Subject: Small robot arm with gripper for our rental cells

Hello,

We own and rent out automation cells to small workshops. The arm loads lathes and presses and packs finished parts. We run the service ourselves and pay for every repair, so a stopped arm costs us twice. We need a six-axis collaborative arm with a quick changer and a two-finger gripper that senses force, 4,000 sets a year.

It must carry 5 kg, gripper included, over a reach of 850 mm. Every joint should turn 180° a second and a full turn either way from its middle. The gripper takes smooth parts up to 2 kg and 90 mm wide. Some machines load from the side, so it must also work at an angle to the flange. Arm and fingers should feel contact when a part goes into a chuck. There is no compressed air at most sites.

People work beside it. If power fails it must hold its load, yet a trapped person must be able to push it away by hand.

It bolts to our benches with four M8 screws on a 132 mm circle and two 8 mm dowels 120 mm apart, on a plate 200 mm square. The tool face is ISO 9409-1-50-4-M6, because customers have their own tools. Our control box gives 48 V, 570 W at most, and cuts it in an emergency stop. Arm and gripper together may weigh 24 kg. The shops are dusty, with some splashing, from 0 to 50 °C, so the arm needs IP54.

A technician should change a failed joint on site with hand tools within an hour. The gripper should come off without tools, and never by accident.

We aim at 9,000 euros a set without the control box. I take it you have the usual machining, sheet metal and assembly shop, with suppliers for castings, forgings, plastics, rubber, springs, coatings, electronics and drive parts.

Regards,
Head of fleet engineering

## Design

**What the shoulder has to hold**

I start with the arm stretched level, since that decides the joints. With links of 425 and 392.2 mm and 99.7 mm from the fourth axis to the sixth, the tool stands 917 mm from the shoulder axis. There 5 kg makes 45 N m. My mass estimate for the arm beyond the shoulder, about 14 kg, adds some 62 N m, so the shoulder holds 107 N m. The elbow holds about 44 N m. With the gripper pointing away from the fourth axis, a 2 kg part hangs 332 mm out and makes 6.5 N m; gripper and wrist bring that to about 10 N m.

The loads fall into two groups, so I make two sizes of joint: three large and three small. One size throughout would mean fewer spares, but a large joint link weighs about 2.4 kg more than a wrist link. Three of those, two at 0.82 m and one at 0.92 m, add 60 N m, and the shoulder would need 167 N m. A small joint at the elbow, rated 11 N m, cannot hold 44. Two sizes also suit the price: 12,000 of each a year pay for die-casting tools, where housings milled from solid would cost machine time on every piece.

**One joint, built twice**

Each joint is a T-shaped A380 housing, 116 or 76 mm across, with the output at one end, the lid at the other and a port at the side for its neighbour. Inside are a frameless motor and a hollow strain wave gear. With its circular spline as the output, the gear gives 101:1.

- **Large joints:** the gear takes 108 N m on average and 157 at peak, and I limit the drive to 150. Holding 107 N m through a gear of about 70% efficiency asks 107/(101 × 0.7) = 1.5 N m of a 1.7 N m motor. The base carries no weight in its turning direction. Against about 8.4 kg m², 150 N m brings it to full speed in 0.18 s. The shoulder has only 43 N m left for that at full stretch, so it needs about 0.6 s. Near full speed 150 N m is 471 W at the joint and, after losses, more than the box's 570 W, so the controller ends both ramps more gently.
- **Wrists:** the gear takes 11 N m on average and 28 at peak. Wrists 1 and 2 need up to about 10 N m with the gripper, too close for estimated masses, so these must be weighed. A 5 kg tool centred 100 mm ahead of the face asks 5 × 9.81 × 0.223 = 10.9 before the wrist's own weight; the controller needs a limit for that distance too, still to be worked out. Wrist 3 needs about 4 with the gripper tilted square. The motor gives 0.42 N m and needs 0.14.
- **Speed:** 180°/s is 30 rpm, or 3,030 rpm at the motor. The motors are rated for 3,100 and 3,800 rpm.
- **Bearings:** the gear unit's crossed rollers carry the tilting load. On the 90 mm race, 107 N m is about 2.4 kN; the unit's catalogue limit has still to be set against it. The rotor runs in two 6806 or 6803 bearings with C3 clearance for the heat. A wave spring of 155 N (50 N in the wrists) keeps the rotor seated against the gear's thrust, which I estimate at 120 N (40 N).

A plain friction brake needs a coil strong enough to hold its main spring off the linings for as long as the arm runs. Instead a small sprung bolt, held up by a 2 W coil, drops between the six arms of a steel star when the 48 V goes. The star is caught within 60° of motor turn, 0.6° at the joint, so from rest shoulder, elbow and wrist together let the tool sink by about 17 mm before the clutches take hold. The star sits between two friction linings, where a hard push makes it slip: 2 × 0.35 × 120 N × 15 mm × 101 gives about 130 N m, above the 107 to be held. But a push from outside must also overcome the gear's friction: at 70% the joint gives way only at 130/0.7 = 186 N m, above the gear's 157. The wrist clutches slip at 20 N m, or 29 from outside, against 28. So all need a lower setting, in the large joints at most 157 × 0.7 = 110 N m.

**Links that come apart on site**

A ring of axial screws between large joints would need access from inside the housing. I use 20 face teeth, drawn together by a split clamp with a wedge groove and two M5 screws, reached from outside once a rubber ring is slid away. At 150 N m the 45° teeth push apart with 150/0.045 = 3.3 kN. The clamp presses them with an estimated 20 kN.

The same clamp does not fit the wrists. It needs a neck 14.5 mm inside the skin, at 23.5 mm radius, and the output screws' counterbores reach 25 mm. There I use a spigot and six radial M3 screws, each taking 28/(0.0335 × 6) = 139 N.

The upper arm is 86 mm tube and the forearm 72 mm, both in 6061 with 3.5 mm walls and bonded collars. Tube needs no tool of its own. 107 N m stresses the upper tube's bored end by only 7 MPa; the section is there for stiffness. A pin in a keyway sets the collars parallel and earths the link across the glue. The elbow bend is A356, gravity cast over a sand core because its inside turns a corner. It brings the forearm back 127 mm beside the upper arm, leaving 48 mm between the tubes when folded.

**Wires through turning joints**

Slip rings would allow endless turning, but they wear and cost money six times over. A full turn each way can be taken by twisting loose wires, so each joint has a cable tube, fast on its output, through its hollow shaft, with 16 or 10 mm bore. A tie and a grommet end the twist before the plugs. One power pair and one RS-485 pair run from board to board.

The gripper draws 1.5 A and the tool socket gives 0.6 A, so the gripper gets its own cable outside, under four straps, and a bought 48-to-24 V converter beside the control box. That costs range, as the check shows.

**Feeling, changing and gripping**

Behind the tool face sits a 7075 disc with four spokes, 4 mm wide and 5 mm high, carrying strain gauges. I estimate 190 MPa in them at the wrist's 28 N m peak, still to be tested.

Four M6 screws alone would hold a gripper but need a key. The changer is 71 mm across and 16 mm high. The gripper hooks over a rod at the back and swings shut; two pins centre it and a latch snaps 3.5 mm over a ledge. The button stands out 2.5 mm, so when something knocks it flush the latch still holds by 1 mm. But a straight edge across the button's 15 mm notch would reach 0.8 mm deeper and leave the latch 0.2 mm, and a narrow corner would free it. So a fixed bow, milled in one with the changer, stands round the button like a trigger guard. It reaches 59 mm from the tool's axis and leaves 17 mm for a finger, which comes in from above or below; the latch stays free to snap shut. Below it the gripper tilts ±90° in 30° steps, locked by an index screw in each ear.

Jaws on a slide would need rails as long as the opening. Parallelogram links of 55 mm open 100 mm from a body 65 mm wide. A gear motor drives an M6 × 1 screw, which also holds without current. Its 440 N, through 12 mm levers, give 40 N at the pads when nearly closed and more when open. Two pads then hold 2 kg at a friction of 0.25, and rubber gives about twice that. Each fingertip has a bought force and proximity sensor for 40 N. On a 90 mm part the full 440 N would press with about 80, so the gripper's board must limit the motor's current as the fingers open.

**Building and mending**

Each joint is built on the bench: motor, bearing plate, gear, output, clutch, encoders, board. Its clutch is set and its encoder tables recorded there. The arm then grows from the foot outward, and the lids close before the changer and gripper go on. To change a joint, the technician opens the lids, unplugs a power and a data pair on each side of it, frees their ties and grommets, and opens its connections. The fleet stocks five spares: a large joint each for base, shoulder and elbow, marked with its place because the clutch settings differ, a wrist joint, and the first wrist joint with its longer flange.

**Check against the brief**

- **5 kg:** to be tested. At the tool face, 917 mm out, I calculate 107 against 108 N m, which leaves no room for an error in my masses. With the tool raised to 45° the load stands 958 mm out and asks about 109 N m, and a 5 kg load centred well ahead of the face cannot cycle at full stretch. The controller keeps a 5 kg load's centre within 850 mm of the shoulder axis; there, with the links still stretched, it asks up to about 62 + 5 × 9.81 × 0.85 = 104 N m.
- **850 mm:** met; pointing down at bench height, the pads reach about 900 mm.
- **180°/s:** missed in part. Every joint is geared for it, but a loaded arm far out must come down more slowly, in case the power fails. Lifting 5 kg at full stretch and full speed takes 336 W at the joint, nearly all of the 570 W after losses, so the controller keeps the gripper, whose 40 W comes from the same box, from opening or closing meanwhile. With the elbow lifting at full speed too, (107 + 44) × 3.14/0.7 = 677 W is over the limit, so the controller must slow both. To be tested.
- **Full turn each way:** missed in part. On a bench the upper arm meets the top before the shoulder's full turn, and the elbow's links meet near ±160°. With the gripper's cable on, the wrists have their whole range only singly or two together, and near the ends the cable bends on about 12 mm, which shortens its life. Some inner wires also twist more at the ends than is advised for endless cycling. Question to the buyer: is the range that bench, links and cables leave enough?
- **2 kg, 90 mm:** opening met with 100 mm; grip, after hinge friction, to be tested.
- **Work at an angle, no air:** met.
- **Contact sensing:** to be tested. The encoders' fields and heat drift also need a first joint.
- **Power failure:** missed in part. Holding from rest is met by calculation as drawn, with 130 against 107 N m, and has to be shown again at the lower setting, but a loaded arm moving down at full stretch and full speed could slip on through a wide angle before it stops. The controller must cap that speed by load and reach; the cap is still to be worked out, from the spread of the clutches and the time a bolt takes to catch its star, and costs part of the 180°/s. As drawn, pushing the stretched arm round its base takes about 200 N at the tool, and lifting it with its load about 320 N; both take more further in. Base and elbow hold less, so their clutches must be set as low as their stopping angles allow, and a spare for its place. To be tested.
- **Bench and tool face:** met, with four 8.5 mm holes on 132 mm, two 8 mm dowel holes 120 mm apart and four M6 on 50 mm; the foot is 149 mm across and its connector reaches 89 mm from the centre, so the cable's plug overhangs the plate.
- **48 V control box:** met. The arm runs on it, and its brakes fall in when it is cut. The gripper needs 24 V, which the box does not give, so each set comes with a converter that is wired to the box's switched 48 V and goes dead with it. At 90% efficiency it takes 24 × 1.5/0.9 = 40 W of the 570.
- **24 kg:** met, 21.8 kg with the cable to the box.
- **IP54, 0 to 50 °C:** to be tested on the arm, bolted to a closed plate. The gripper's body is open at its finger slot and is not IP54. So its motor is bought sealed to IP54, and its board is lacquered, with silicone round the plugs once they are in. Both have still to be splash-tested.
- **Joint change in an hour:** to be tested.
- **Gripper off without tools:** met.
- **Never off by accident:** missed in part. The bow stops every straight edge. At the button's lower edge, bow and bracket leave an opening of about 90 − 4 = 86°, so a square corner does not touch the button either. A knock of 1 kN on the bow's middle makes about 200 MPa, which the alloy bears. But a slim bar or a sharp point that gets in above or below the bow and then presses inward still frees the latch. That stays open until the latch has a second catch with its own movement, which isn't in the model yet; meanwhile the cell's programs must keep the changer clear of boring bars and the like.
- **9,000 euros:** not costed; suppliers' quotes must be added up before release. Two joint sizes, die-cast housings, moulded lids and plain tube serve it.

**An arm that can slip**

The cap on the downward speed and the lower clutch settings have to be found on a first arm. The model that follows has neither: its drives are rated for 180°/s whatever the load, and its clutches still have the higher settings, 130 N m in all large joints alike and 20 in the wrists. Both must be in before any arm is released to work beside people.

design.py (build123d, millimetres) builds the pieces and their assembly, and ends with product, the parts list, where each made piece names the folder of its shop programs. Its other words: bodies: what moves as one, the first standing still; joins: how the copies of a body hold; joints: a tree, each at 0 in the pose drawn; stops: copies that meet at the end of a range; loops: pins that close a linkage; couples: gears, screws, belts and cables; springs: their two ends; order: each copy with the way it comes from, and how far; show: about six seconds of the product at work; stands: false if it is held, hung or bolted down; mounted: what a wall, door or bench holds; yearly: how many are made in a year; spec: the ratings, loads, sizes and flows of such a product; drives: what moves each axis; tools: tool points with their payload; harnesses: wires and cables with their ends, holds and runs, cut to length; tolerances: datums, sizes and fits that matter, by piece. Part 1 of 4:

FILE: design.py
"""Six-axis collaborative arm, 5 kg and 850 mm, with a quick changer and a two-finger sensing gripper."""

import math
from functools import cache

from build123d import *


HEADING, LEAN, DROOP = 222, 6, 28
FINGER_ANGLE = 17
DRAWN_AT = (HEADING - 270, LEAN - 90, -90 - LEAN - DROOP, 90 - DROOP, -90, 360 - HEADING)

# Skeleton
SHOULDER_HEIGHT, UPPER_ARM, FOREARM = 162.5, 425, 392.2
ELBOW_OFFSET, WRIST_OFFSET, TOOL_OFFSET = 127, 133.3, 99.6
GEAR_RATIO, JOINT_RANGE = 101, 360

# Shared by many pieces
DRAFT = 1.5
LEAD_IN = 0.5
PILOT_PLAY, BOND_GAP, PRESS = 0.025, 0.025, 0.01  # on the radius
GEAR_PLAY = 0.005  # on the radius: the pilots that keep the wave generator within 0.02 of its splines
RUNNING_PLAY, FINE_PITCH = 0.03, 0.5
PITCH = {2: 0.4, 2.5: 0.45, 3: 0.5, 4: 0.7, 5: 0.8, 6: 1}
CLEAR = {2: 2.4, 2.5: 2.9, 3: 3.4, 4: 4.5, 5: 5.5, 6: 6.6}
CAP_HEAD = {2: 3.8, 2.5: 4.5, 3: 5.5, 4: 7, 5: 8.5, 6: 10}
HEX_KEY = {2: 1.5, 2.5: 2, 3: 2.5, 4: 3, 5: 4, 6: 5}
SUNK_HEAD, SUNK_SEAT = 5.5, 5.9  # ISO 14581 M3 and its countersink
BOARD_T = 1.6

# Joint modules: the origin is where the joint's axis (z) meets the side port's (x); the lid is at +z
RIM_SLOPE = 22.5
LID_WALL, LID_BEAD, GASKET_T, GASKET_GAP = 2.2, 1.6, 2, 1.4
CAST_STOCK, CORE_DRAFT = 0.6, 1.2
STAR_T, STAR_ARMS, STAR_ARM_W = 1.5, 6, 5
LINING_T, CLUTCH_PLATE_T, CLUTCH_SPRING_H, CLUTCH_NUT_H, FLAT_DEPTH = 0.5, 0.8, 1, 2, 0.6
SPRING_SQUEEZE = 0.3  # free, the wave springs stand 0.7 to 1 over their fitted height
SOLENOID_R, SOLENOID_H, SOLENOID_FEET, SOLENOID_FLANGE = 6.5, 16, 10, 1.5
BOLT_R, BOLT_STROKE = 2, 3
READER_GAP, GROMMET_LIP = 1.6, 1
OUTPUT_READER_IN, MOTOR_READER_OUT = 1, 0.5  # each side-shaft reader lies by its ring's outer edge, where the field turns in the chip's plane
MOTOR_TRACK = 2  # the motor ring's magnet is a narrow rim, away from the output's readers
TIE_POST_R, TIE_NECK_R, TIE_NECK_H, TIE_POST_ASIDE = 1.8, 1.3, 3, 9.6


class Joint:
    """The heights of a module's parts, stacked up from the output end."""

    def __init__(j):
        j.z_bearing = j.z_spline + j.spline_h
        j.z_hat = j.z_bearing + j.roller_h
        j.z_seat = j.z_hat + j.hat_t
        j.z_front = j.z_seat + j.seal_h + 1.5
        j.z_stack = j.z_front + j.ball_h + 2
        j.z_rear = j.z_stack + j.stack_h + 2
        j.z_plate = j.z_stack + j.stack_h + j.winding_h + 1.5
        j.z_lip = j.z_rear + j.ball_h + j.preload_h
        j.z_deck = j.z_lip + 1.5
        j.z_clutch = j.z_deck + 0.5
        j.z_star = j.z_clutch + CLUTCH_PLATE_T + LINING_T
        j.z_spring = j.z_star + STAR_T + LINING_T + CLUTCH_PLATE_T
        j.z_nut = j.z_spring + CLUTCH_SPRING_H
        j.z_thread_top = j.z_nut + CLUTCH_NUT_H
        j.z_solenoid = j.z_star + STAR_T + 1.5
        j.z_shaft_top = j.z_thread_top + 2.2
        j.z_rings = j.z_shaft_top + 3.2
        j.z_board = j.z_rings + READER_GAP
        j.z_parts = j.z_board + BOARD_T
        j.z_tie = j.z_parts + 3
        j.z_cam = j.z_spline + 2
        j.z_shaft = j.z_cam + j.seal_h + 1
        j.output_reader_r, j.motor_reader_r = j.output_ring_r - OUTPUT_READER_IN, j.motor_ring_r + MOTOR_READER_OUT


class Large(Joint):
    name = "Large"
    r, wall, port_r = 58, 3.3, 57.3
    end, out, shoulder, port = 61.3, 69, 62, 69  # housing's end, output face, port's shoulder, port's face
    rim_z, crown_z, crown_r, crown_slope, lid_edge = 36.5, 66, 800, 8, 11
    z_spline, spline_h, spline_r, pitch_r = -60, 10, 42.5, 32  # size 25 gear
    roller_h, race_r, gear_r, hat_t = 15, 45, 55, 3
    screw, screws, out_circle, gear_circle, gear_screw, out_thread = 4, 12, 38, 51, 25, 11.4
    web, seal_r, seal_h, journal_r, ball_r, ball_h, preload_h = 4, 18.5, 4, 15, 21, 7, 2
    stator_r, gap_r, rotor_r, stack_h, winding_h, sleeve = 35, 25.5, 20, 25, 5, 3
    nose_r, tail_r, bore_r, tube_r, tube_bore_r, bus_d = 13.5, 12.5, 10.25, 9.5, 8, 3.4
    clutch_r, brake_r, brake_angle, shoulder_relief = 17.5, 34, 105, 0
    clutch_t, waves = 0.4, 4  # 120 N on two linings: set to slip at 130 N m, over the 107 to be held and under the gear's 157
    preload_t = 0.5  # this spring keeps the rotor seated against the wave generator's thrust
    output_ring_r, motor_ring_r, ring_seat_r, readers = 15, 22, 12, (0, 130)
    plate_r, plate_circle, plate_angle, board_r, lead_angle = 52.5, 40, 75, 52.5, 285
    post_circle, posts = 48.5, {45: 20, 135: 15, 225: 15, 315: 20}  # angle: length of the standoff
    sockets = {"J1": (40, 45), "J2": (22, 78), "J3": (30, -17), "J4": (34, 20), "J5": (35, 270), "J6": (36, 150)}  # radius and angle
    port_bore_r, port_hole_r, port_ribs = 40.5, 12, 16
    rib_w, plate_t, port_hole_rise = 2.5, 4, 10


class Small(Joint):
    name = "Wrist"
    r, wall, port_r = 38, 2.7, 37.5
    end, out, shoulder, port = 44.8, 46.5, 46.2, 53.2
    rim_z, crown_z, crown_r, crown_slope, lid_edge = 25.5, 60, 400, 4, 10
    z_spline, spline_h, spline_r, pitch_r = -43, 6, 25, 17.8  # size 14 gear
    roller_h, race_r, gear_r, hat_t = 12, 27, 35, 2.5
    screw, screws, out_circle, gear_circle, gear_screw, out_thread = 3, 8, 22, 32, 20, 6.4
    web, seal_r, seal_h, journal_r, ball_r, ball_h, preload_h = 3, 11.5, 3, 8.5, 13, 5, 1.2
    stator_r, gap_r, rotor_r, stack_h, winding_h, sleeve = 25, 17.5, 13, 14, 4, 2.2
    nose_r, tail_r, bore_r, tube_r, tube_bore_r, bus_d = 8, 8, 6.4, 6, 5, 2.8
    clutch_r, brake_r, brake_angle, shoulder_relief = 11, 24.5, 112.5, 0.4  # this clutch stands on a spacer, clear of the narrow shoulder
    clutch_t, waves = 0.25, 3
    preload_t = 0.4
    output_ring_r, motor_ring_r, ring_seat_r, readers = 11, 16.5, 7.5, (125, 0)
    plate_r, plate_circle, plate_angle, board_r, lead_angle = 33.5, 29.5, 67.5, 33.5, 278
    post_circle, posts = 29.5, {50: 25, 180: 20, 310: 25}
    sockets = {"J1": (23, 75), "J2": (17, 40), "J3": (22, -25), "J4": (23, 20), "J5": (25, 225), "J6": (22, 160)}
    port_bore_r, port_hole_r, port_ribs = 32, 8, 10
    rib_w, plate_t, port_hole_rise = 6.6, 3.5, 12


LARGE, SMALL = Large(), Small()

# Clamped connections; depths are counted in from the outside of the flat ring
RING_W, RING_T = 14, 1.5
RING_STRETCH, WRIST_RING_STRETCH = 1.022, 1.015  # flat rings are drawn with their free bore; stretched on, they stand up to 1 mm prouder
CLAMP_W, CLAMP_DEPTH, CLAMP_GAP, CLAMP_SCREW_DEPTH, CLAMP_HEAD_SEAT = 12, 14, 1.2, 6.3, 5.5
CLAMP_HOLE_D, CLAMP_POCKET_W, CLAMP_HEAD_H, CLAMP_SCREW_L = 5.3, 9, 3.5, 16  # M5 low-head screws, DIN 7984, in fine clearance holes
LIP_DEPTH, NECK_DEPTH, LIP_H, LIP_FLANK = 11, 14.5, 2.8, 15
TEETH, TOOTH_H, TOOTH_DEPTH = 20, 1.6, 15
CLAMP_TAP_SEAT, CLAMP_WINDOW_W, CLAMP_WINDOW_L = 11, 4.5, 5.5
CLAMP_SEAL_W, CLAMP_SEAL_T = 3.2, 1.5
WEAR_RING_BORE_R, WEAR_RING_H = 52.5, 5

# Screwed connections
WRIST_RING_T, WRIST_LIP, WRIST_SPIGOT_R, WRIST_SPIGOT, WRIST_SCREWS, WRIST_SCREW_AT = 1.2, 7, 33.5, 7.5, 6, 3.6
SLIDE_RING_T = 0.7  # in each turning seam foam, squeezed by a third, presses a slide ring on the housing's end face
SPIGOT_RELIEF = 0.3  # where the shoulder bears, the spigot's end stays clear
WRIST_1_EXTRA = WRIST_OFFSET + ELBOW_OFFSET - LARGE.out - LARGE.port - SMALL.out - SMALL.port

# Foot
FOOT_R, FOOT_RIM, FOOT_CONE, FOOT_BORE_R = 74.5, 21, 76, 52
FOOT_BOLT_CIRCLE, FOOT_BOLT_D, FOOT_SEAT, FOOT_POCKET_R = 66, 8.5, 27, 7.5
FOOT_DOWEL_CIRCLE, FOOT_DOWEL_D, FOOT_DOWEL_DEPTH = 60, 8, 10
INLET_Z, INLET_D, INLET_FACE, INLET_SEAT_R = 18, 20, 69, 14  # M20 x 1.5
TIE_MOUNT_Z, TIE_MOUNT_W, TIE_MOUNT_H = 48, 19, 5
EARTH_CIRCLE, EARTH_ANGLE, EARTH_SEAT, EARTH_POCKET, EARTH_LUG_T = 59, 115, 8, 13, 0.8
FOOT_H = SHOULDER_HEIGHT - LARGE.out

# Tubes and elbow bend
UPPER_R, UPPER_BORE_R, UPPER_SEAT_R = 43, 39.5, 40
FORE_R, FORE_BORE_R, FORE_SEAT_R = 36, 32.5, 33
COLLAR_H = 25
COLLAR_SPIGOT, COLLAR_WALL, COLLAR_BOND = 25, 4, 0.06
KEY_D, KEY_LENGTH, KEY_PROUD, KEY_AT, KEYWAY = 3, 6, 1.2, 18, 1.4  # a pin in each collar, tight in the tube's one keyway, sets the axes parallel and earths across the glue
BEND_R, BEND_PORT, BEND_WALL = 46.5, 74, 5
BEND_INLET = ELBOW_OFFSET - LARGE.out
UPPER_LENGTH = UPPER_ARM - 2 * LARGE.port
FORE_LENGTH = FOREARM - BEND_PORT - SMALL.port
STRAP_W, STRAP_T, TOOL_CABLE_D = 25, 1.5, 4.6
UPPER_STRAPS, UPPER_CABLE_ANGLE = (25.5, 235), -25
FORE_STRAPS, FORE_CABLE_ANGLE = (58, 225), -8
TABLE_EDGE = 330

# Tool flange; z = 0 is the tool face, ISO 9409-1-50-4-M6
TOOL_R, TOOL_FACE_R, TOOL_RECESS_R, TOOL_RECESS, TOOL_CIRCLE, TOOL_PIN_D = 37.5, 31.5, 15.75, 6.5, 25, 6
TOOL_NOSE, TOOL_PLATE_T, TOOL_THREAD = 6.5, 12.5, 9
TOOL_TOP = TOOL_OFFSET - SMALL.out
SOCKET_Z, SOCKET_FLAT, SOCKET_FLAT_H, SOCKET_D = 32, 34, 12, 8  # M8 x 0.5
TOOL_BORE_R, TOOL_ROOM_R, TOOL_WEB_T, TOOL_SEAL_Z = 32.5, 31, 5, 9.3
SENSOR_Z, SENSOR_T, SENSOR_HUB_R, SENSOR_RIM_R = 13.5, 7.5, 14.5, 23
SENSOR_SPOKE, SPOKE_H = 4, 5  # 0.9 microstrain a newton, 190 MPa at the wrist's peak torque
SENSOR_CIRCLE, SENSOR_HUB_CIRCLE, SENSOR_PILOT_R, SENSOR_SCREWS = 27.5, 10.5, 5, 6
TOOL_BOARD_R, TOOL_BOARD_CIRCLE, TOOL_SPACER, TOOL_TIES = 30, 26.5, 2.5, (5, -8)
SENSOR_SEAT, FLANGE_SEAT = SENSOR_Z + 2.8, TOOL_RECESS + 4
TOOL_WEB_Z = SENSOR_Z + SENSOR_T
TOOL_BOARD_Z = TOOL_WEB_Z + TOOL_WEB_T + TOOL_SPACER

# Quick changer and gripper; z = 0 is the tool face, the front is -y
# The gripper's bracket is hooked over the rod at the back and swung shut; two pins centre it, and its latch snaps over the ledge at the front
CHANGER_R, CHANGER_H, CHANGER_FLOOR = 35.5, 16, 5
CHANGER_PILOT_R = TOOL_RECESS_R - 2 * PILOT_PLAY  # loose enough not to fight the dowel
POCKET_R, POCKET_BACK, LEDGE_Y, LEDGE_Z, UNDERCUT_D = 30.8, 23.5, -26.5, -13, 16
ROD_D, ROD_LENGTH, ROD_Y, ROD_Z, SWING, SWING_RELIEF, UNHOOK = 4, 36, 27.5, -11.5, 10.5, 1, 3.6
HOOK_W, HOOK_ROOT, HOOK_THROAT, HOOK_TIP, HOOK_TOP = 24, 19.5, 25.2, 29, -6
SEAT_R, BOSS_R, BOSS_FRONT, COUPLING_PLAY = 32.5, 29, -19, 0.02
GUIDE_PINS, GUIDE_PIN_D, GUIDE_PIN_LENGTH, GUIDE_NOSE, GUIDE_MOUTH, GUIDE_DEPTH = ((-23, -6), (23, -6)), 6, 15.5, 1.8, 8, 7
BUTTON_W, BUTTON_H, BUTTON_TOP, BUTTON_OUT = 14, 7, -8.2, 2.5
BOW_GAP, BOW_W, BOW_T, BOW_H, BOW_EDGE = 17, 26, 4, 13, 1.5  # gap and width are a finger's room between button and bow
LATCH_BITE, LATCH_TRAVEL, LATCH_RAMP = 3.5, 4, 35  # with its button pushed flush the latch still holds by 1
LATCH_W, LATCH_T, LATCH_TAIL, LATCH_LUG_W, LATCH_LUG = 25, 4.5, 3, 19, 4
LATCH_SPRING, LATCH_SPRING_FREE, LATCH_SPRING_D, LATCH_WIRE = 15, 18.5, 4.2, 0.6  # 8 N at home, 16 N pushed in
COVER_W, COVER_T, COVER_SCREWS = 31, 2.5, [(x, y) for x in (-11, 11) for y in (-14.5, 14.5)]
SEAL_T, SEAL_GAP = 1.5, 1.3
BRACKET_R, BRACKET_Z = 38.5, -26.5
BRACKET_TOP = -CHANGER_H - SEAL_GAP
TILT_Z, EAR_R, EAR_END, EAR_IN, EAR_OUT, EAR_SEAT = -45, 19.5, -68.5, 32.5, 39.5, 36.7
EAR_FOOT, EAR_ROUND, EAR_PAD, EAR_PAD_Z, EAR_BEVEL, EAR_ROOT = 36.3, 6.5, 28.5, -50.2, 1.5, 2.2
RECESS_R, RECESS_END, BEVEL_RUN_OUT = 16, 5, 5.5
AXLE_FLATS, AXLE_SCREWS, AXLE_THREAD, TRUNNION_D, TRUNNION_L, TRUNNION_HEAD = 12, 13.5, 9.5, 8, 4, 12
AXLE_END_D, AXLE_END_L = 10, 5
INDEX_CIRCLE, INDEX_STEP, INDEX_D, INDEX_SEAT, INDEX_THREAD, INDEX_TIP, INDEX_TURNS = 13, 30, 4, 34.5, 6, 3.8, 4
BODY_W, BODY_T, BODY_BULGE, BODY_END, BODY_WALL, BODY_EDGE = 27.5, 18, 32.5, -147, 2.5, 3  # half widths
PLUG_Y, PLUG_Z, PLUG_SEAT, GROMMET_Z, FINGER_CABLE_D = 7.5, -74, 27, -110, 2
PLUG_THREAD, PLUG_REACH, PLUG_MOUTH, PANEL_THREAD, PANEL_PITCH, PANEL_REACH = 8, 6.5, 2, 10, 0.75, 6.5  # M8 x 1 coupling to IEC 61076-2-104
OUTER_PIVOT, INNER_PIVOT, LINK, LEVER = (19.5, -122), (10, -138.5), 55, 12
LINK_W, LINK_FORK, LINK_EYE, PIN_D, LEVER_PIN_D, PIN_PLAY = 16, 8.2, 4.6, 4, 3, 0.05
INNER_W, INNER_BELLY = 16.6, 7.4  # wider than the outer link, which swings between its guards
INNER_NOSE = [(-INNER_BELLY, -8.3, 3), (0.3, -10.6, 4), (12.5, 4.3, 2), (LINK_EYE, 10.5, 6.5)]  # from the knuckle pin
BLIND_PIN, BLIND_FLOOR = 14, 0.9  # the inner knuckle pin goes in from behind and ends inside the front cheek
BUSH_D, BUSH_H, END_PLAY = 5.5, 3, 0.15
OUTER_FORK, INNER_FORK, LEVER_FORK = 8, 19, 5.5
LEVER_ANGLE, OPENING = 145, 100
GUARD_T, RIVET_HEAD, GUARD_SCREWS = 1.5, 0.6, ((1, -27), (1, -9))
CLIP_AT, CLIP_WAY, CLIP_FOOT = (13, -25), (-1, 0, -1.5), 0.8
TIP_Z, TIP_R, TIP_BACK, TIP_CUP, TIP_NECK, TIP_FACE, PAD_T = -217, 14.5, 35.5, 26, 23.3, 16.5, 1.5
TIP_SLOT, TIP_WEB, TIP_POCKET_R, TIP_FLOOR, TIP_SCREWS, TIP_CABLE = 3.2, 8, 12, 33, 7, (30, 7)
LIGHT_D, RIM_SCREW_D, RIM_SCREW_ANGLE = 2.5, 1.6, 55
MOTOR_Z, MOTOR_R, MOTOR_H, MOTOR_FLANGE, MOTOR_SCREWS, SPINDLE_D, SPINDLE_LEAD, SPINDLE_END = -108, 12, 26, 6, 11, 6, 1, -134
SADDLE_W, SADDLE_L, SADDLE_BITE, SADDLE_PLAY = 7, 12, 2, 0.06  # the motor's flange sits in grooved saddles of both shells, which take the screw's thrust
NUT_W, NUT_T, NUT_H = 24, 8, 9
TONGUE_W, TONGUE_H, TONGUE_END, RAIL_W, RAIL_TOP, RAIL_LENGTH = 6, 14, 14, 10.4, 10.5, 27  # the nut's tongue runs in a slot of the back shell
SHELL_SCREWS = [(x, z) for x in (-21.5, 21.5) for z in (-64, -94)]
GRIP_BOARD_W, GRIP_BOARD_H, GRIP_BOARD_Y, GRIP_BOARD_Z, GRIP_BOARD_SCREWS = 34, 42, 12, -59, ((-13.5, 3), (13.5, 3))

UP = (Align.CENTER, Align.CENTER, Align.MIN)
DOWN = (Align.CENTER, Align.CENTER, Align.MAX)
CUT = Mode.SUBTRACT


def sin(degrees):
    return math.sin(math.radians(degrees))


def cos(degrees):
    return math.cos(math.radians(degrees))


def tan(degrees):
    return math.tan(math.radians(degrees))


def polar(r, angle, z=0):
    return (r * cos(angle), r * sin(angle), z)


def angles(count, first=0):
    return [first + k * 360 / count for k in range(count)]


def frame(origin, x, z):
    return Plane(origin, x_dir=x, z_dir=z).location


def outline(corners, plane=Plane.XZ):
    """A closed sketch. A corner's third number rounds it, or chamfers it if negative."""
    with BuildSketch(plane) as sketch:
        with BuildLine():
            Polyline(*[c[:2] for c in corners], close=True)
        make_face()
        for u, v, size in (c for c in corners if len(c) == 3):
            corner = sketch.vertices().sort_by_distance((u, v, 0))[0]
            if size > 0:
                fillet(corner, size)
            else:
                chamfer(corner, -size)
    return sketch.sketch


def ring_section(inner, outer, z, height, edge=0):
    corners = [(inner, z), (outer, z), (outer, z + height), (inner, z + height)]
    return [(*c, -edge) if edge and c[0] else c for c in corners]


def turned(section):
    with BuildPart() as part:
        revolve(outline(section), Axis.Z)
    return part.part


def ring(inner, outer, z, height, edge=0):
    return turned(ring_section(inner, outer, z, height, edge))


def drilled(d, depth, thread=0):
    """The room of a blind hole going down from the origin; with thread, tapped so deep."""
    core = (d - PITCH[d]) / 2 if thread else d / 2
    tapped = [(d / 2, -thread), (core, -thread)] if thread else []
    return turned([(0, 1), (d / 2, 1), *tapped, (core, -depth), (0, -depth - core * tan(20))])


def countersunk(depth):
    """The room of an M3 countersunk screw going down from the origin."""
    seat, hole = SUNK_SEAT / 2, CLEAR[3] / 2
    return turned([(0, 0.3), (seat + 0.3, 0.3), (hole, hole - seat), (hole, -depth), (0, -depth)])


def boss(r, z_root, z_tip, draft=DRAFT):
    """A drafted round boss with radius r at its tip."""
    return turned([(0, z_root), (r + abs(z_tip - z_root) * tan(draft), z_root), (r, z_tip), (0, z_tip)])


# Outer bodies
def rim_plane(j, lift=0):
    return Plane((0, 0, j.rim_z + lift), x_dir=(cos(RIM_SLOPE), 0, sin(RIM_SLOPE)), z_dir=(-sin(RIM_SLOPE), 0, cos(RIM_SLOPE)))


def port_blend(j):
    """The side port, which flows into the barrel: softly at the sides, tightly above and below."""
    rails = []
    for angle in angles(48, 90):
        y, z = j.port_r * cos(angle), j.port_r * sin(angle)
        crease = Vector(math.sqrt(j.r**2 - y**2), y, z)
        width = 3.5 + 0.22 * j.r * cos(angle) ** 2
        around = math.degrees(math.asin(y / j.r)) + math.degrees(width / j.r) * cos(angle)
        foot = Vector(polar(j.r - 0.5 - 0.3 * cos(angle) ** 8, around, z + width * sin(angle)))
        rails.append((Vector(j.shoulder + 1, y, z), crease, foot))
    hoops = [
        Wire([Edge.make_spline([a * (1 - t) ** 3 + b * (3 * t * (1 - t)) + c * t**3 for a, b, c in rails], periodic=True, parameters=list(range(49)))])
        for t in (0, 0.1, 0.22, 0.35, 0.5, 0.65, 0.82, 1)
    ]
    root = Wire([Edge.make_spline([(-j.r / 2, a.Y / 2, a.Z / 2) for a, _, _ in rails], periodic=True, parameters=list(range(49)))])
    return Solid(Shell([Face(hoops[0]), *Shell.make_loft(hoops).faces(), *Shell.make_loft([hoops[-1], root], ruled=True).faces(), Face(root)]))


@cache
def housing_skin(j, stock=0):
    with BuildPart() as skin:
        with Locations(Location((0, 0, -j.end - stock), (0, 0, 180))):
            Cylinder(j.r, 3 * j.r, align=UP)
        add(port_blend(j))
        split(bisect_by=rim_plane(j, -GASKET_GAP / cos(RIM_SLOPE)), keep=Keep.BOTTOM)
        split(bisect_by=Plane.YZ.offset(j.shoulder + stock), keep=Keep.BOTTOM)
    return skin.part


def lid_dome(j, inset=0):
    """The lid's drafted wall under its tilted, slightly domed crown."""
    with BuildPart() as dome:
        add(boss(j.r - 0.9 - inset, 0, j.crown_z + 10, 0.8))
        with Locations(Location((j.crown_r * sin(j.crown_slope), 0, j.crown_z - j.crown_r * cos(j.crown_slope)), (90, 0, -90))):
            Sphere(j.crown_r - inset, mode=Mode.INTERSECT)
        fillet(dome.faces().filter_by(GeomType.SPHERE).edges(), j.lid_edge - inset)
    return dome.part


def lid_seat(j, angle):
    """The height at which a lid screw's head bears."""
    return j.z_parts + j.posts[angle] + LID_WALL


def screw_pocket(j, angle):
    with BuildPart() as pocket:
        with BuildSketch(Plane.XY.offset(lid_seat(j, angle))):
            with Locations(polar(j.post_circle + 8, angle)):
                SlotCenterToCenter(16, 7, rotation=angle)
        extrude(amount=20, taper=-3)
    return pocket.part


def lid_pad(j, angle, width, top, inset=0):
    """A raised field on the wall of a wrist lid."""
    with BuildPart() as pad:
        add(boss(j.r + 0.5 - inset, 0, top - inset, 0.8))
        with BuildSketch():
            with Locations(polar(j.r, angle)):
                Rectangle(12, width - 2 * inset, rotation=angle)
        extrude(amount=j.crown_z, taper=0.8, mode=Mode.INTERSECT)
    return pad.part


@cache
def lid_skin(j):
    with BuildPart() as skin:
        for lift, r in ((-1, j.r + LID_BEAD), (2.8, j.r + LID_BEAD - 0.07), (4, j.r + LID_BEAD - 0.6), (5.2, j.r - 1.6)):
            with BuildSketch(rim_plane(j, lift)):
                Ellipse(r / cos(RIM_SLOPE), r)
        loft(ruled=True)
        add(lid_dome(j))
        if j is SMALL:
            add([lid_pad(j, 150, 16, 39), lid_pad(j, 210, 16, 39), lid_pad(j, 180, 4, 45)])
        split(bisect_by=rim_plane(j))
    return skin.part


@cache
def bend_body(inset=0):
    """The elbow bend: round sections fanned about its tight inner corner."""
    top, side = BEND_INLET - RING_W / 2, BEND_PORT - RING_W / 2
    with BuildPart() as bend:
        for angle in range(0, 91, 15):
            full = 1 - 0.025 * sin(2 * angle) ** 2
            inner = Vector(side - (side - LARGE.port_r) * cos(angle), 0, top - (top - BEND_R + 0.5) * sin(angle))
            outer = Vector(side - (side + LARGE.port_r) * cos(angle) * full, 0, top - (top + BEND_R - 0.5) * sin(angle) * full)
            with BuildSketch(Plane((inner + outer) / 2, x_dir=(0, 1, 0), z_dir=(inner - outer).cross(Vector(0, 1, 0)))):
                Circle((inner - outer).length / 2 - inset)
        loft()
    return bend.part


def body_outline(inset=0):
    half = [
        (BODY_W - inset, BRACKET_Z + 5),
        (BODY_W - inset, OUTER_PIVOT[1] + 11, 14 + inset),
        (BODY_BULGE - inset, OUTER_PIVOT[1] + 2, 12 - inset),
        (BODY_BULGE - 1 - inset, INNER_PIVOT[1] + 3 + inset / 2, 16 - inset),
        (OUTER_PIVOT[0] - inset / 2, BODY_END + inset, 16 - inset),
    ]
    return half + [(-x, *rest) for x, *rest in half[::-1]]


@cache
def shell_body(inset=0):
    """The front half of the gripper's body, rounded about the tilt axis at its top."""
    depth = BODY_T - inset
    with BuildPart() as body:
        extrude(outline(body_outline(inset)), depth, dir=(0, -1, 0), taper=DRAFT)
        side = [(1, TILT_Z + depth), (-depth, TILT_Z + depth - 0.6, depth - 0.5), (-depth, BODY_END - 5), (1, BODY_END - 5)]
        extrude(outline(side, Plane.YZ), 2 * BODY_BULGE, both=True, mode=Mode.INTERSECT)
        front = body.faces().filter_by(lambda f: abs(f.center().X) < 1 and f.normal_at().Y < -0.3)
        fillet(front.edges().filter_by(lambda e: abs(e.center().X) > 1 or e.center().Z < INNER_PIVOT[1]), max(BODY_EDGE - inset, 1))
    return body.part


# Connections
def clamp_lip(r, at=0, way=1):
    """The section of a toothed lip and its neck, from the face inside the teeth to the foot of the neck."""
    tip, neck = 0.1 - TOOTH_H / 2, r - NECK_DEPTH
    corners = [
        (r - TOOTH_DEPTH, TOOTH_H / 2 + 0.4),
        (r - TOOTH_DEPTH, tip),
        (r - LIP_DEPTH, tip),
        (r - LIP_DEPTH, LIP_H),
        (neck, LIP_H + (NECK_DEPTH - LIP_DEPTH) * tan(LIP_FLANK)),
        (neck, RING_W / 2),
    ]
    return [(x, at + way * h) for x, h in corners]


LIP_FACE = clamp_lip(LARGE.r)[0][1]


def tooth_floor(r):
    """The floor of one gap between face teeth, lying along x."""
    half = 90 / TEETH
    inner, outer = r - TOOTH_DEPTH - 1, r - LIP_DEPTH + 1
    return [(x, side * (x * tan(half) - TOOTH_H / 2 / cos(half))) for x, side in ((inner, -1), (outer, -1), (outer, 1), (inner, 1))]


def tooth_gaps(r, place):
    with BuildPart() as gap:
        extrude(outline(tooth_floor(r), Plane.XY.offset(TOOTH_H / 2)), TOOTH_H, dir=(0, 0, -1), taper=-45)
    return [place * Rot(0, 0, angle) * gap.part for angle in angles(TEETH, 90 / TEETH)]


def screw_lip(inner_r, outer_r, at):
    """The section of the socket that takes a wrist flange, from its seat round to the flat ring's shoulder."""
    seat, lip = at - WRIST_SPIGOT, SMALL.r - WRIST_RING_T
    return [(inner_r, seat), (WRIST_SPIGOT_R, seat), (WRIST_SPIGOT_R, at, -LEAD_IN), (lip, at), (lip, at - WRIST_LIP), (outer_r, at - WRIST_LIP)]


def radial_places(r, z):
    return [frame(polar(r, angle, z), (0, 0, 1), polar(1, angle)) for angle in angles(WRIST_SCREWS, 30)]


def lip_holes(at):
    return [place * countersunk(4) for place in radial_places(SMALL.r - WRIST_RING_T, at - WRIST_SCREW_AT)]


def spigot_holes(z):
    return [place * drilled(3, 7, 5.9) for place in radial_places(WRIST_SPIGOT_R, z)]


def clamp_section(r):
    bore, root, outer = r - CLAMP_DEPTH, r - LIP_DEPTH + 0.5, r - RING_T
    wide, narrow = (LIP_H + (r - LIP_DEPTH - x) * tan(LIP_FLANK) for x in (bore, root))
    half = CLAMP_W / 2
    return [(bore, -half), (outer, -half, -0.3), (outer, half, -0.3), (bore, half), (bore, wide), (root, narrow), (root, -narrow), (bore, -wide)]


def clamp_pockets(r, tapped):
    with BuildSketch(Plane.ZX.offset(CLAMP_TAP_SEAT if tapped else CLAMP_HEAD_SEAT)) as pockets:
        with PolarLocations(r, 2, 90):
            SlotCenterToCenter(2 * CLAMP_SCREW_DEPTH, CLAMP_POCKET_W)
    return pockets.sketch


def clamp_window(r, side):
    """Opens a screw head's pocket squarely into the wedge groove, which it would otherwise graze."""
    with BuildSketch(Plane.YZ.offset(side * (r - CLAMP_DEPTH - 4))) as window:
        with Locations((CLAMP_HEAD_SEAT, 0)):
            RectangleRounded(CLAMP_WINDOW_L, CLAMP_WINDOW_W, 2.1, align=(Align.MIN, Align.CENTER))
    return window.sketch


def clamp_half(r, tapped):
    with BuildPart() as half:
        revolve(outline(clamp_section(r)), Axis.Z)
        split(bisect_by=Plane.ZX.offset(CLAMP_GAP / 2))
        with BuildSketch(Plane.ZX):
            with PolarLocations(r - CLAMP_SCREW_DEPTH, 2, 90):
                Circle((5 if tapped else CLAMP_HOLE_D) / 2)
        extrude(amount=r, mode=CUT)
        extrude(clamp_pockets(r, tapped), r, mode=CUT)
        if tapped:  # a clamp screw turned in here jacks the wedge off
            Cylinder(2.5, r, rotation=(-90, 0, 0), align=UP, mode=CUT)
        else:
            for side in (1, -1):
                extrude(clamp_window(r, side), r, dir=(side, 0, 0), mode=CUT)
    return half.part


def make_large_clamp_half():
    return clamp_half(LARGE.r, False)


def make_large_tapped_clamp_half():
    return clamp_half(LARGE.r, True)


def make_forearm_clamp_half():
    return clamp_half(BEND_R, False)


def make_forearm_tapped_clamp_half():
    return clamp_half(BEND_R, True)


def clamp_seal(r):
    outer = r - RING_T - 0.1
    with BuildPart() as seal:
        revolve(outline(ring_section(outer - CLAMP_SEAL_W, outer, 0, CLAMP_SEAL_T)), Axis.Z, 180)
    return seal.part


def make_large_clamp_seal():
    return clamp_seal(LARGE.r)


def make_forearm_clamp_seal():
    return clamp_seal(BEND_R)


def make_large_flat_ring():
    return ring((LARGE.r - RING_T) / RING_STRETCH, LARGE.r, 0.1 - RING_W / 2, RING_W - 0.2)


def make_forearm_flat_ring():
    return ring((BEND_R - RING_T) / RING_STRETCH, BEND_R, 0.1 - RING_W / 2, RING_W - 0.2)


def make_wrist_flat_ring():
    return ring((SMALL.r - WRIST_RING_T) / WRIST_RING_STRETCH, SMALL.r + 0.2, -WRIST_LIP, WRIST_LIP)


SLIDE_RING = ring_section(WRIST_SPIGOT_R + 0.05, SMALL.r - 0.2, 0, SLIDE_RING_T)
WEAR_RING = [
    (WEAR_RING_BORE_R, 0),
    (LARGE.r - 0.2, 0),
    (LARGE.r - 0.2, SLIDE_RING_T),
    (LARGE.gear_r, SLIDE_RING_T),
    (LARGE.gear_r, WEAR_RING_H, -LEAD_IN),
    (WEAR_RING_BORE_R, WEAR_RING_H),
]


def make_slide_ring():
    return turned(SLIDE_RING)


def make_slide_ring_seal():
    return ring(WRIST_SPIGOT_R, SMALL.port_r, 0, CLAMP_SEAL_T)


def make_wear_ring():
    """The slide ring of a large joint. It turns with the clamp's foam, and its collar keeps it from dishing."""
    return turned(WEAR_RING)


# Foot
FOOT_TOP = frame((0, 0, FOOT_H), (1, 0, 0), (0, 0, -1))
FOOT = [
    (FOOT_BORE_R, 0, -1),
    (FOOT_R, 0, -LEAD_IN),
    (FOOT_R, FOOT_RIM, 10),
    (LARGE.port_r, FOOT_CONE, 30),
    (LARGE.port_r, FOOT_H - RING_W / 2),
    *clamp_lip(LARGE.r, FOOT_H, -1)[::-1],
    (LARGE.port_bore_r - 1, FOOT_H - LIP_FACE, -LEAD_IN),
    (LARGE.port_bore_r - 1, FOOT_CONE + 4),
    (FOOT_BORE_R, FOOT_CONE - 2, 3),
]


def foot_pocket():
    corner = FOOT_BOLT_CIRCLE * cos(45) - FOOT_POCKET_R
    return outline([(corner, corner, FOOT_POCKET_R), (FOOT_R, corner), (FOOT_R, FOOT_R), (corner, FOOT_R)], Plane.XY.offset(FOOT_SEAT))


EARTH = Location(polar(EARTH_CIRCLE, EARTH_ANGLE, EARTH_SEAT), (0, 0, EARTH_ANGLE)) * Rot(180, 0, 0)


def earth_pocket():
    with BuildSketch(Plane(EARTH)) as pocket:
        SlotCenterPoint((-EARTH_POCKET / 2, 0), (0, 0), EARTH_POCKET)
    return pocket.sketch


def make_foot():
    with BuildPart() as foot:
        revolve(outline(FOOT), Axis.Z)
        add(tooth_gaps(LARGE.r, FOOT_TOP), mode=CUT)
        for angle in angles(4):
            extrude(foot_pocket().rotate(Axis.Z, angle), FOOT_H, mode=CUT)
        with PolarLocations(FOOT_BOLT_CIRCLE, 4, 45):  # four M8 on a 132 circle
            Hole(FOOT_BOLT_D / 2)
        add([Location((side * FOOT_DOWEL_CIRCLE, 0, 0), (180, 0, 0)) * drilled(FOOT_DOWEL_D, FOOT_DOWEL_DEPTH) for side in (-1, 1)], mode=CUT)
        with Locations(frame((0, INLET_FACE, INLET_Z), (1, 0, 0), (0, 1, 0))):
            Cylinder(INLET_SEAT_R, 10, align=UP, mode=CUT)
            Cylinder(INLET_D / 2, 25, align=DOWN, mode=CUT)
        extrude(earth_pocket(), EARTH_SEAT, mode=CUT)
        add(EARTH * drilled(4, 10, 8.5), mode=CUT)
    return foot.part


# Joint housings
PORT_AXIS = frame((0, 0, 0), (0, 0, 1), (1, 0, 0))


def gear_angles(j):
    return angles(j.screws, 180 / j.screws)


def gear_thread(j):
    return j.gear_screw - j.roller_h - j.hat_t + 1.5


def rib(r0, r1, angle, width, z_root, z_tip):
    with BuildPart() as part:
        with BuildSketch(Plane.XY.offset(z_tip)):
            with Locations(polar((r0 + r1) / 2, angle)):
                Rectangle(r1 - r0, width, rotation=angle)
        extrude(amount=z_tip - z_root, dir=(0, 0, -1), taper=-DRAFT)
    return part.part


@cache
def motor_room(j):
    """The cored room under the lid, round the stator's sleeve, the bearing's hub and the screw bosses"""
    floor, top, high = j.z_seat + 1 + j.web, j.z_plate + CAST_STOCK, j.crown_z + 10
    hub, wall = j.z_front + j.ball_h, j.r - j.wall
    lean = (top - floor) * tan(DRAFT)
    section = [
        (0, j.z_seat + 1),
        (j.seal_r - CAST_STOCK - 0.3, j.z_seat + 1),
        (j.seal_r - CAST_STOCK, j.z_front + CAST_STOCK),
        (j.ball_r - CAST_STOCK - 0.3, j.z_front + CAST_STOCK),
        (j.ball_r - CAST_STOCK, hub),
        (j.ball_r + 3, hub, 0.8),
        (j.ball_r + 3.4, floor, 1),
        (j.stator_r - 0.4 - lean, floor, 1),
        (j.stator_r - 0.4, top),
        (j.stator_r + j.sleeve, top),
        (j.stator_r + j.sleeve + lean, floor, 1),
        (wall - (j.rim_z - floor) * tan(CORE_DRAFT), floor, 1),
        (wall + (high - j.rim_z) * tan(CORE_DRAFT), high),
        (0, high),
    ]
    with BuildPart() as room:
        revolve(outline(section), Axis.Z)
        boss_top = j.z_seat + gear_thread(j) + 5
        for angle in gear_angles(j):
            tall = angle in angles(4, j.plate_angle)
            add(rib(j.stator_r + 1.5, j.r, angle, j.rib_w, floor - 1, top if tall else boss_top), mode=CUT)
            if j is LARGE:
                add(Pos(polar(j.gear_circle, angle)) * boss(j.screw, floor - 1, boss_top), mode=CUT)
                if tall:
                    add(Pos(polar(j.plate_circle, angle)) * boss(3.3, floor - 1, top), mode=CUT)
        with BuildSketch(Plane.XY.offset(j.z_stack + j.stack_h)):  # the motor's leads leave here
            with Locations(polar(j.stator_r + 1, j.lead_angle)):
                Rectangle(8, 10, rotation=j.lead_angle)
        extrude(amount=10, taper=-3)
    return room.part


def gear_room(j):
    """The cored room at the output end"""
    seat, low, inner = j.z_seat - CAST_STOCK, -j.end - 5, j.gear_circle - j.screw - 0.5
    wall = j.gear_r - CAST_STOCK - 0.2
    return turned([(0, low), (wall + (seat - low) * tan(DRAFT), low), (wall, seat), (inner, seat), (inner - 1.6, j.z_seat + 1), (0, j.z_seat + 1)])


@cache
def port_room(j):
    """The pockets between the port's ribs, and the slot for the wires."""
    face = j.port - (LIP_FACE + 0.5 if j is LARGE else WRIST_SPIGOT + 1)
    deep = math.sqrt(j.r**2 - j.port_bore_r**2) + 2
    with BuildPart() as room:
        add(boss(j.port_bore_r - (j.port - deep) * tan(DRAFT), j.port + 5, deep))
        add([rib(j.port_hole_r, j.port_bore_r + 2, angle, 2, deep - 1, face - 0.5) for angle in angles(j.port_ribs, 180 / j.port_ribs)], mode=CUT)
        with BuildSketch(Plane.XY.offset(face)):
            with Locations((j.port_hole_rise / 2, 0)):
                SlotCenterToCenter(j.port_hole_rise, 2 * j.port_hole_r + 5)
        extrude(amount=face - deep + 1, dir=(0, 0, -1), taper=-DRAFT, mode=CUT)
        if j is LARGE:  # these core out the cheeks, behind the clamp
            with BuildSketch(Plane.XY.offset(j.r / 2 - 5)):
                for angle in angles(8):
                    SlotArc(Edge.make_circle(j.r - 6.9, start_angle=angle - 17.5, end_angle=angle + 17.5), 5)
            extrude(amount=j.shoulder - j.r / 2 + 7, taper=-CORE_DRAFT)
        Cylinder(j.r - 0.3, 3 * j.r, rotation=(0, 90, 0), mode=CUT)
        start = j.r - j.wall - 3.5
        with BuildSketch(Plane.XY.offset(start)):
            with Locations((j.port_hole_rise / 2, 0)):
                SlotCenterToCenter(j.port_hole_rise, 2 * j.port_hole_r - 0.8)
        extrude(amount=j.port - start + 2, taper=-2)
    return PORT_AXIS * room.part


def port_neck(j):
    """The port's lip as cast."""
    neck = (j.r - LIP_DEPTH if j is LARGE else j.r - WRIST_RING_T) + 0.3
    return PORT_AXIS * boss(neck, j.shoulder, j.port + (TOOTH_H / 2 if j is LARGE else 0) + CAST_STOCK)


@cache
def housing_casting(j):
    with BuildPart() as casting:
        add(housing_skin(j, CAST_STOCK))
        add(port_neck(j))
        for room in (motor_room(j), gear_room(j), port_room(j)):
            add(room, mode=CUT)
    return casting.part


def gear_bore(j):
    step = j.z_bearing + 2
    return [(j.r + 1, -j.end), (j.gear_r + 0.3, -j.end, -0.3), (j.gear_r + 0.3, step), (j.gear_r, step + 1), (j.gear_r, j.z_seat), (j.gear_circle - j.screw - 3, j.z_seat)]


def motor_bore(j):
    hub = j.z_front + j.ball_h
    return [
        (j.plate_r + 0.5, j.z_plate + 2),
        (j.plate_r + 0.5, j.z_plate),
        (j.stator_r, j.z_plate, -LEAD_IN),
        (j.stator_r, j.z_stack),
        (j.ball_r + LEAD_IN + j.z_stack - hub, j.z_stack),
        (j.ball_r, hub - LEAD_IN),
        (j.ball_r, j.z_front),
        (j.seal_r, j.z_front, -0.3),
        (j.seal_r, j.z_seat),
    ]


def port_cut(j):
    if j is LARGE:
        return [(j.port_bore_r - 1, j.port - LIP_FACE), *clamp_lip(j.r, j.port, -1), (j.r + 1, j.shoulder)]
    return screw_lip(j.port_bore_r - 1, j.r + 1, j.port)


def housing(j):
    with BuildPart() as part:
        add(housing_casting(j))
        revolve(outline([*gear_bore(j), (0, j.z_seat), (0, -j.end - 2), (j.r + 1, -j.end - 2)]), Axis.Z, mode=CUT)
        revolve(outline([*motor_bore(j), (0, j.z_seat), (0, j.z_plate + 2)]), Axis.Z, mode=CUT)
        add(PORT_AXIS * turned([*port_cut(j), (j.r + 1, j.port + 3), (j.port_bore_r - 1, j.port + 3)]), mode=CUT)
        add([Location(polar(j.gear_circle, a, j.z_seat), (180, 0, 0)) * drilled(j.screw, gear_thread(j) + 2, gear_thread(j)) for a in gear_angles(j)], mode=CUT)
        add([Pos(polar(j.plate_circle, a, j.z_plate)) * drilled(3, 9.5, 8) for a in angles(4, j.plate_angle)], mode=CUT)
        if j is LARGE:
            add(tooth_gaps(j.r, frame((j.port, 0, 0), (0, 0, 1), (-1, 0, 0))), mode=CUT)
        else:
            add([PORT_AXIS * hole for hole in lip_holes(j.port)], mode=CUT)
    return part.part


def make_large_housing():
    return housing(LARGE)


def make_wrist_housing():
    return housing(SMALL)


# Lids
@cache
def lid_outside(j):
    with BuildPart() as part:
        add(lid_skin(j))
        add([screw_pocket(j, angle) for angle in j.posts], mode=CUT)
    return part.part


@cache
def lid_room(j):
    with BuildPart() as room:
        add(lid_dome(j, LID_WALL))
        for angle in j.posts:
            with BuildSketch(Plane.XY.offset(lid_seat(j, angle) - LID_WALL)):
                with Locations(polar(j.post_circle + 8, angle)):
                    SlotCenterToCenter(16, 10, rotation=angle)
            extrude(amount=25, taper=-3, mode=CUT)
    return room.part


def lid_holes(j):
    return [Pos(polar(j.post_circle, a, lid_seat(j, a))) * boss(CLEAR[3] / 2, -LID_WALL - 1, 0) for a in j.posts]


def lid(j):
    with BuildPart() as part:
        add(lid_outside(j))
        add(lid_room(j), mode=CUT)
        add(lid_holes(j), mode=CUT)
    return part.part


def make_large_lid():
    return lid(LARGE)


def make_wrist_lid():
    return lid(SMALL)


def lid_gasket(j):
    with BuildPart() as gasket:
        with BuildSketch():
            Ellipse((j.r + 0.3) / cos(RIM_SLOPE), j.r + 0.3)
            Ellipse((j.r - 3) / cos(RIM_SLOPE), j.r - 3, mode=CUT)
        extrude(amount=GASKET_T)
    return gasket.part


def make_large_lid_gasket():
    return lid_gasket(LARGE)


def make_wrist_lid_gasket():
    return lid_gasket(SMALL)


# Made parts inside the joints
def shaft_section(j, stock=0):
    nose, journal, step, end = j.nose_r + PRESS + stock, j.journal_r + PRESS / 2 + stock, j.journal_r + 1.3, j.ring_seat_r - BOND_GAP
    hub, seat, top = j.z_front + j.ball_h, j.rotor_r - BOND_GAP, j.z_stack + j.stack_h
    return [
        (j.bore_r, j.z_shaft),
        (nose, j.z_shaft, -0.4),
        (nose, j.z_hat - 1),
        (journal, j.z_hat - 1, -0.25),
        (journal, hub),
        (step, hub),
        (step, hub + 0.8),
        (j.rotor_r + 1.2, hub + 0.8),
        (j.rotor_r + 1.2, j.z_stack),
        (seat, j.z_stack),
        (seat, top, -LEAD_IN),
        (step, top),
        (step, j.z_rear),
        (journal, j.z_rear),
        (journal, j.z_clutch - j.shoulder_relief, -0.15),
        (j.tail_r, j.z_clutch - j.shoulder_relief),
        (j.tail_r, j.z_thread_top, -0.3),
        (end, j.z_thread_top),
        (end, j.z_shaft_top, -0.3),
        (j.bore_r, j.z_shaft_top),
    ]


def shaft_flat(j):
    return j.nose_r - FLAT_DEPTH


def rotor_shaft(j):
    with BuildPart() as shaft:
        revolve(outline(shaft_section(j)), Axis.Z)
        with Locations((shaft_flat(j), 0, j.z_hat - 2)):  # this flat drives the wave generator
            Box(5, 20, 30, align=(Align.MIN, Align.CENTER, Align.MAX), mode=CUT)
        with Locations((0, 0, j.z_clutch - j.shoulder_relief)), PolarLocations(j.tail_r - FLAT_DEPTH, 2):  # these drive the clutch plates
            Box(5, 20, 30, align=(Align.MIN, Align.CENTER, Align.MIN), mode=CUT)
    return shaft.part


def make_large_rotor_shaft():
    return rotor_shaft(LARGE)


def make_wrist_rotor_shaft():
    return rotor_shaft(SMALL)


def solenoid_place(j):
    return Location(polar(j.brake_r, j.brake_angle, j.z_solenoid), (0, 0, j.brake_angle))


SOLENOID_HOLES = [(3.5, -SOLENOID_FEET), (3.5, SOLENOID_FEET)]


def solenoid_posts(j):
    return [tuple((solenoid_place(j) * Pos(hole)).position)[:2] for hole in SOLENOID_HOLES]


def notch_floor(j):
    return max(j.stator_r + 2, j.plate_r - 10)


def tie_post(j):
    return (notch_floor(j) + 2.2, TIE_POST_ASIDE)


def wire_notches(j):
    """The ways past plate and board for the bus wires and the motor's leads."""
    with BuildSketch() as notches:
        for angle, width in ((0, 13), (j.lead_angle, 11)):
            with Locations(polar(j.plate_r + 2, angle)):
                RectangleRounded(2 * (j.plate_r + 2 - notch_floor(j)), width, 3, rotation=angle)
    return notches.sketch

@cache
def plate_casting(j):
    low, top, stock = j.z_plate - CAST_STOCK, j.z_plate + j.plate_t, CAST_STOCK
    hole, spigot = j.ball_r - 3, j.z_plate - 2.5
    section = [
        (hole, j.z_lip - stock),
        (j.ball_r - stock - 0.4, j.z_lip - stock),
        (j.ball_r - stock, j.z_rear + 0.5),
        (j.ball_r + 2.5, j.z_rear + 0.5),
        (j.ball_r + 2.8, low, 1),
        (j.stator_r - 2, low),
        (j.stator_r - 1.7, spigot),
        (j.stator_r + stock - 0.2, spigot),
        (j.stator_r + stock, low),
        (j.plate_r, low),
        (j.plate_r - 0.2, top),
        (j.ball_r + 4, top),
        (j.ball_r + 2, j.z_deck),
        (hole + 0.2, j.z_deck),
    ]
    with BuildPart() as casting:
        revolve(outline(section), Axis.Z)
        add([Pos(polar(j.post_circle, a)) * boss(3, top - 1, j.z_board + stock) for a in j.posts])
        add([Pos(post) * boss(2.5, top - 1, j.z_solenoid + stock) for post in solenoid_posts(j)])
        add(Pos(tie_post(j)) * boss(TIE_POST_R, top - 1, j.z_tie + TIE_NECK_H, 1))
        extrude(Pos(0, 0, low) * wire_notches(j), j.plate_t + 1, taper=-3, mode=CUT)
    return casting.part


def plate_bore(j):
    return [(j.ball_r + 1, j.z_rear), (j.ball_r, j.z_rear + 1), (j.ball_r, j.z_lip), (j.ball_r - 4, j.z_lip)]


def plate_spigot(j):
    r = j.stator_r - GEAR_PLAY
    return [(r - 1, j.z_plate - 3), (r, j.z_plate - 2), (r, j.z_plate), (j.plate_r + 1, j.z_plate)]


def bearing_plate(j):
    with BuildPart() as plate:
        add(plate_casting(j))
        revolve(outline([*plate_bore(j), (j.ball_r - 4, j.z_rear)]), Axis.Z, mode=CUT)
        revolve(outline([*plate_spigot(j), (j.plate_r + 1, j.z_plate - 3)]), Axis.Z, mode=CUT)
        add([Pos(polar(j.plate_circle, a, j.z_plate + j.plate_t)) * countersunk(6) for a in angles(4, j.plate_angle)], mode=CUT)
        with Locations([polar(j.post_circle, a, j.z_board) for a in j.posts] + [(*post, j.z_solenoid) for post in solenoid_posts(j)]):
            Cylinder(3.5, 2, align=UP, mode=CUT)
        add([Pos(polar(j.post_circle, a, j.z_board)) * drilled(3, 8.5, 7) for a in j.posts], mode=CUT)
        with Locations(solenoid_posts(j)):
            Hole(2.5 / 2)
        add(Pos(tie_post(j)) * ring(TIE_NECK_R, 2 * TIE_POST_R, j.z_tie - TIE_NECK_H / 2, TIE_NECK_H), mode=CUT)  # the tie lies in this neck, above the board
    return plate.part


def make_large_bearing_plate():
    return bearing_plate(LARGE)


def make_wrist_bearing_plate():
    return bearing_plate(SMALL)


def brake_star(j):
    with BuildPart() as star:
        with BuildSketch() as flat:
            Circle(j.brake_r - 8)
            for angle in angles(STAR_ARMS)[: STAR_ARMS // 2]:
                RectangleRounded(2 * j.brake_r + 1.4, STAR_ARM_W, 1, rotation=angle)
            fillet(flat.vertices().filter_by(lambda v: math.hypot(v.X, v.Y) < j.brake_r - 7), 2)
            Circle(j.tail_r + 0.1, mode=CUT)
        extrude(amount=STAR_T)
    return star.part


def make_large_brake_star():
    return brake_star(LARGE)


def make_wrist_brake_star():
    return brake_star(SMALL)


def clutch_plate(j):
    with BuildPart() as plate:
        with BuildSketch():
            Circle(j.clutch_r)
        extrude(amount=CLUTCH_PLATE_T)
        with BuildSketch():
            Circle(j.tail_r + 0.1)
            Rectangle(2 * (j.tail_r - FLAT_DEPTH + 0.1), 2 * j.clutch_r, mode=Mode.INTERSECT)
        extrude(amount=CLUTCH_PLATE_T, mode=CUT)
    return plate.part


def make_large_clutch_plate():
    return clutch_plate(LARGE)


def make_wrist_clutch_plate():
    return clutch_plate(SMALL)


CLUTCH_SPACER = ring_section(SMALL.journal_r + 0.05, SMALL.journal_r + 1.1, 0, SMALL.z_clutch - SMALL.z_rear - SMALL.ball_h)


def make_clutch_spacer():
    return turned(CLUTCH_SPACER)


def tube_section(j):
    return ring_section(j.tube_bore_r, j.tube_r + 2 * PRESS, j.z_spline - 6, j.z_rings - j.z_spline + 5.5, 0.3)


def make_large_cable_tube():
    return turned(tube_section(LARGE))


def make_wrist_cable_tube():
    return turned(tube_section(SMALL))


def flange_inside(j, outer, face):
    """From the rim that centres on the circular spline to the mouth of the cable tube."""
    rim, seat = j.z_spline + 2, j.z_spline - 6
    return [
        (outer, rim, -LEAD_IN),
        (j.spline_r, rim, -LEAD_IN),
        (j.spline_r, j.z_spline),
        (j.tube_r, j.z_spline, -LEAD_IN),
        (j.tube_r, seat),
        (j.tube_bore_r, seat),
        (j.tube_bore_r, face, 1.2),
    ]


def out_screw_seat(j):
    return j.z_bearing + j.out_thread - j.gear_screw


SPIGOT_R = WRIST_SPIGOT_R - PILOT_PLAY
WRIST_FACE = -SMALL.out - WRIST_SPIGOT
LARGE_FLANGE = [*clamp_lip(LARGE.r, -LARGE.out), (LARGE.spline_r + 3, RING_W / 2 - LARGE.out), *flange_inside(LARGE, LARGE.spline_r + 3, LIP_FACE - LARGE.out)]
WRIST_FLANGE = [(SPIGOT_R, WRIST_FACE, -LEAD_IN), *flange_inside(SMALL, SPIGOT_R, WRIST_FACE)]
LONG_FLANGE = [
    (SMALL.out_circle + 5.5, out_screw_seat(SMALL), 1),
    (SMALL.out_circle + 5.5, WRIST_FACE - WRIST_1_EXTRA + SPIGOT_RELIEF, -LEAD_IN),
    (SPIGOT_R, WRIST_FACE - WRIST_1_EXTRA + SPIGOT_RELIEF, -LEAD_IN),
    (SPIGOT_R, -SMALL.out - WRIST_1_EXTRA),
    (SMALL.port_r, -SMALL.out - WRIST_1_EXTRA),
    (SMALL.port_r, -SMALL.out - WRIST_LIP),
    (SMALL.r - WRIST_RING_T, -SMALL.out - WRIST_LIP),
    (SMALL.r - WRIST_RING_T, -SMALL.out),
    (SPIGOT_R, -SMALL.out),
    *flange_inside(SMALL, SPIGOT_R, out_screw_seat(SMALL)),
]


def output_flange(j, section, cuts):
    with BuildPart() as flange:
        revolve(outline(section), Axis.Z)
        with Locations((0, 0, out_screw_seat(j))), PolarLocations(j.out_circle, j.screws):
            Hole(CLEAR[j.screw] / 2)
            Cylinder((CAP_HEAD[j.screw] + 0.5) / 2, 10, align=DOWN, mode=CUT)
        add(cuts, mode=CUT)
    return flange.part


def tapped_wall(z):
    return [place * drilled(3, 9) for place in radial_places(WRIST_SPIGOT_R, z)]


def make_large_output_flange():
    return output_flange(LARGE, LARGE_FLANGE, tooth_gaps(LARGE.r, Pos(0, 0, -LARGE.out)))


def make_wrist_output_flange():
    return output_flange(SMALL, WRIST_FLANGE, spigot_holes(-SMALL.out - WRIST_SCREW_AT))


def make_long_output_flange():
    return output_flange(SMALL, LONG_FLANGE, tapped_wall(-SMALL.out - WRIST_1_EXTRA - WRIST_SCREW_AT))


def drive_board(j):
    with BuildPart() as board:
        with BuildSketch():
            Circle(j.board_r)
            Circle(j.tube_bore_r + 1, mode=CUT)
            add(wire_notches(j), mode=CUT)
            with Locations((notch_floor(j), 0)):
                RectangleRounded(20, TIE_POST_ASIDE + 3, 2, align=(Align.MIN, Align.MIN), mode=CUT)
            with Locations(polar(j.brake_r + 15, j.brake_angle)):
                SlotCenterToCenter(30, 2 * SOLENOID_R + 1.5, rotation=j.brake_angle, mode=CUT)
            with Locations([polar(j.post_circle, a) for a in j.posts]):
                Circle(1.6, mode=CUT)
        extrude(amount=BOARD_T)
    return board.part


def make_large_drive_board():
    return drive_board(LARGE)


def make_wrist_drive_board():
    return drive_board(SMALL)


# Bought parts inside the joints
def stator(j):
    with BuildPart() as part:
        add(ring(j.gap_r + 1.3, j.stator_r - 2.2, j.z_stack - j.winding_h, j.stack_h + 2 * j.winding_h, 1.4))
        with Locations((0, 0, j.z_stack - j.winding_h), (0, 0, j.z_stack + j.stack_h + j.winding_h)), PolarLocations(j.stator_r, 18, j.lead_angle + 10):
            Box(2 * (j.stator_r - j.gap_r), 0.8, j.winding_h, mode=CUT)
        add(ring(j.gap_r, j.stator_r - BOND_GAP, j.z_stack, j.stack_h, 0.3))
    return part.part


def rotor(j):
    with BuildPart() as part:
        add(ring(j.rotor_r, j.gap_r - 0.6, j.z_stack, j.stack_h, 0.3))
        with PolarLocations(j.gap_r, 16):  # between the magnets
            Box(4, 0.5, 4 * j.stack_h, mode=CUT)
    return part.part


def raceway(r, z, height):
    middle, size = z + height / 2, height / 6
    return [(r, z), (r, middle - size), (r + size, middle), (r, middle + size), (r, z + height)]
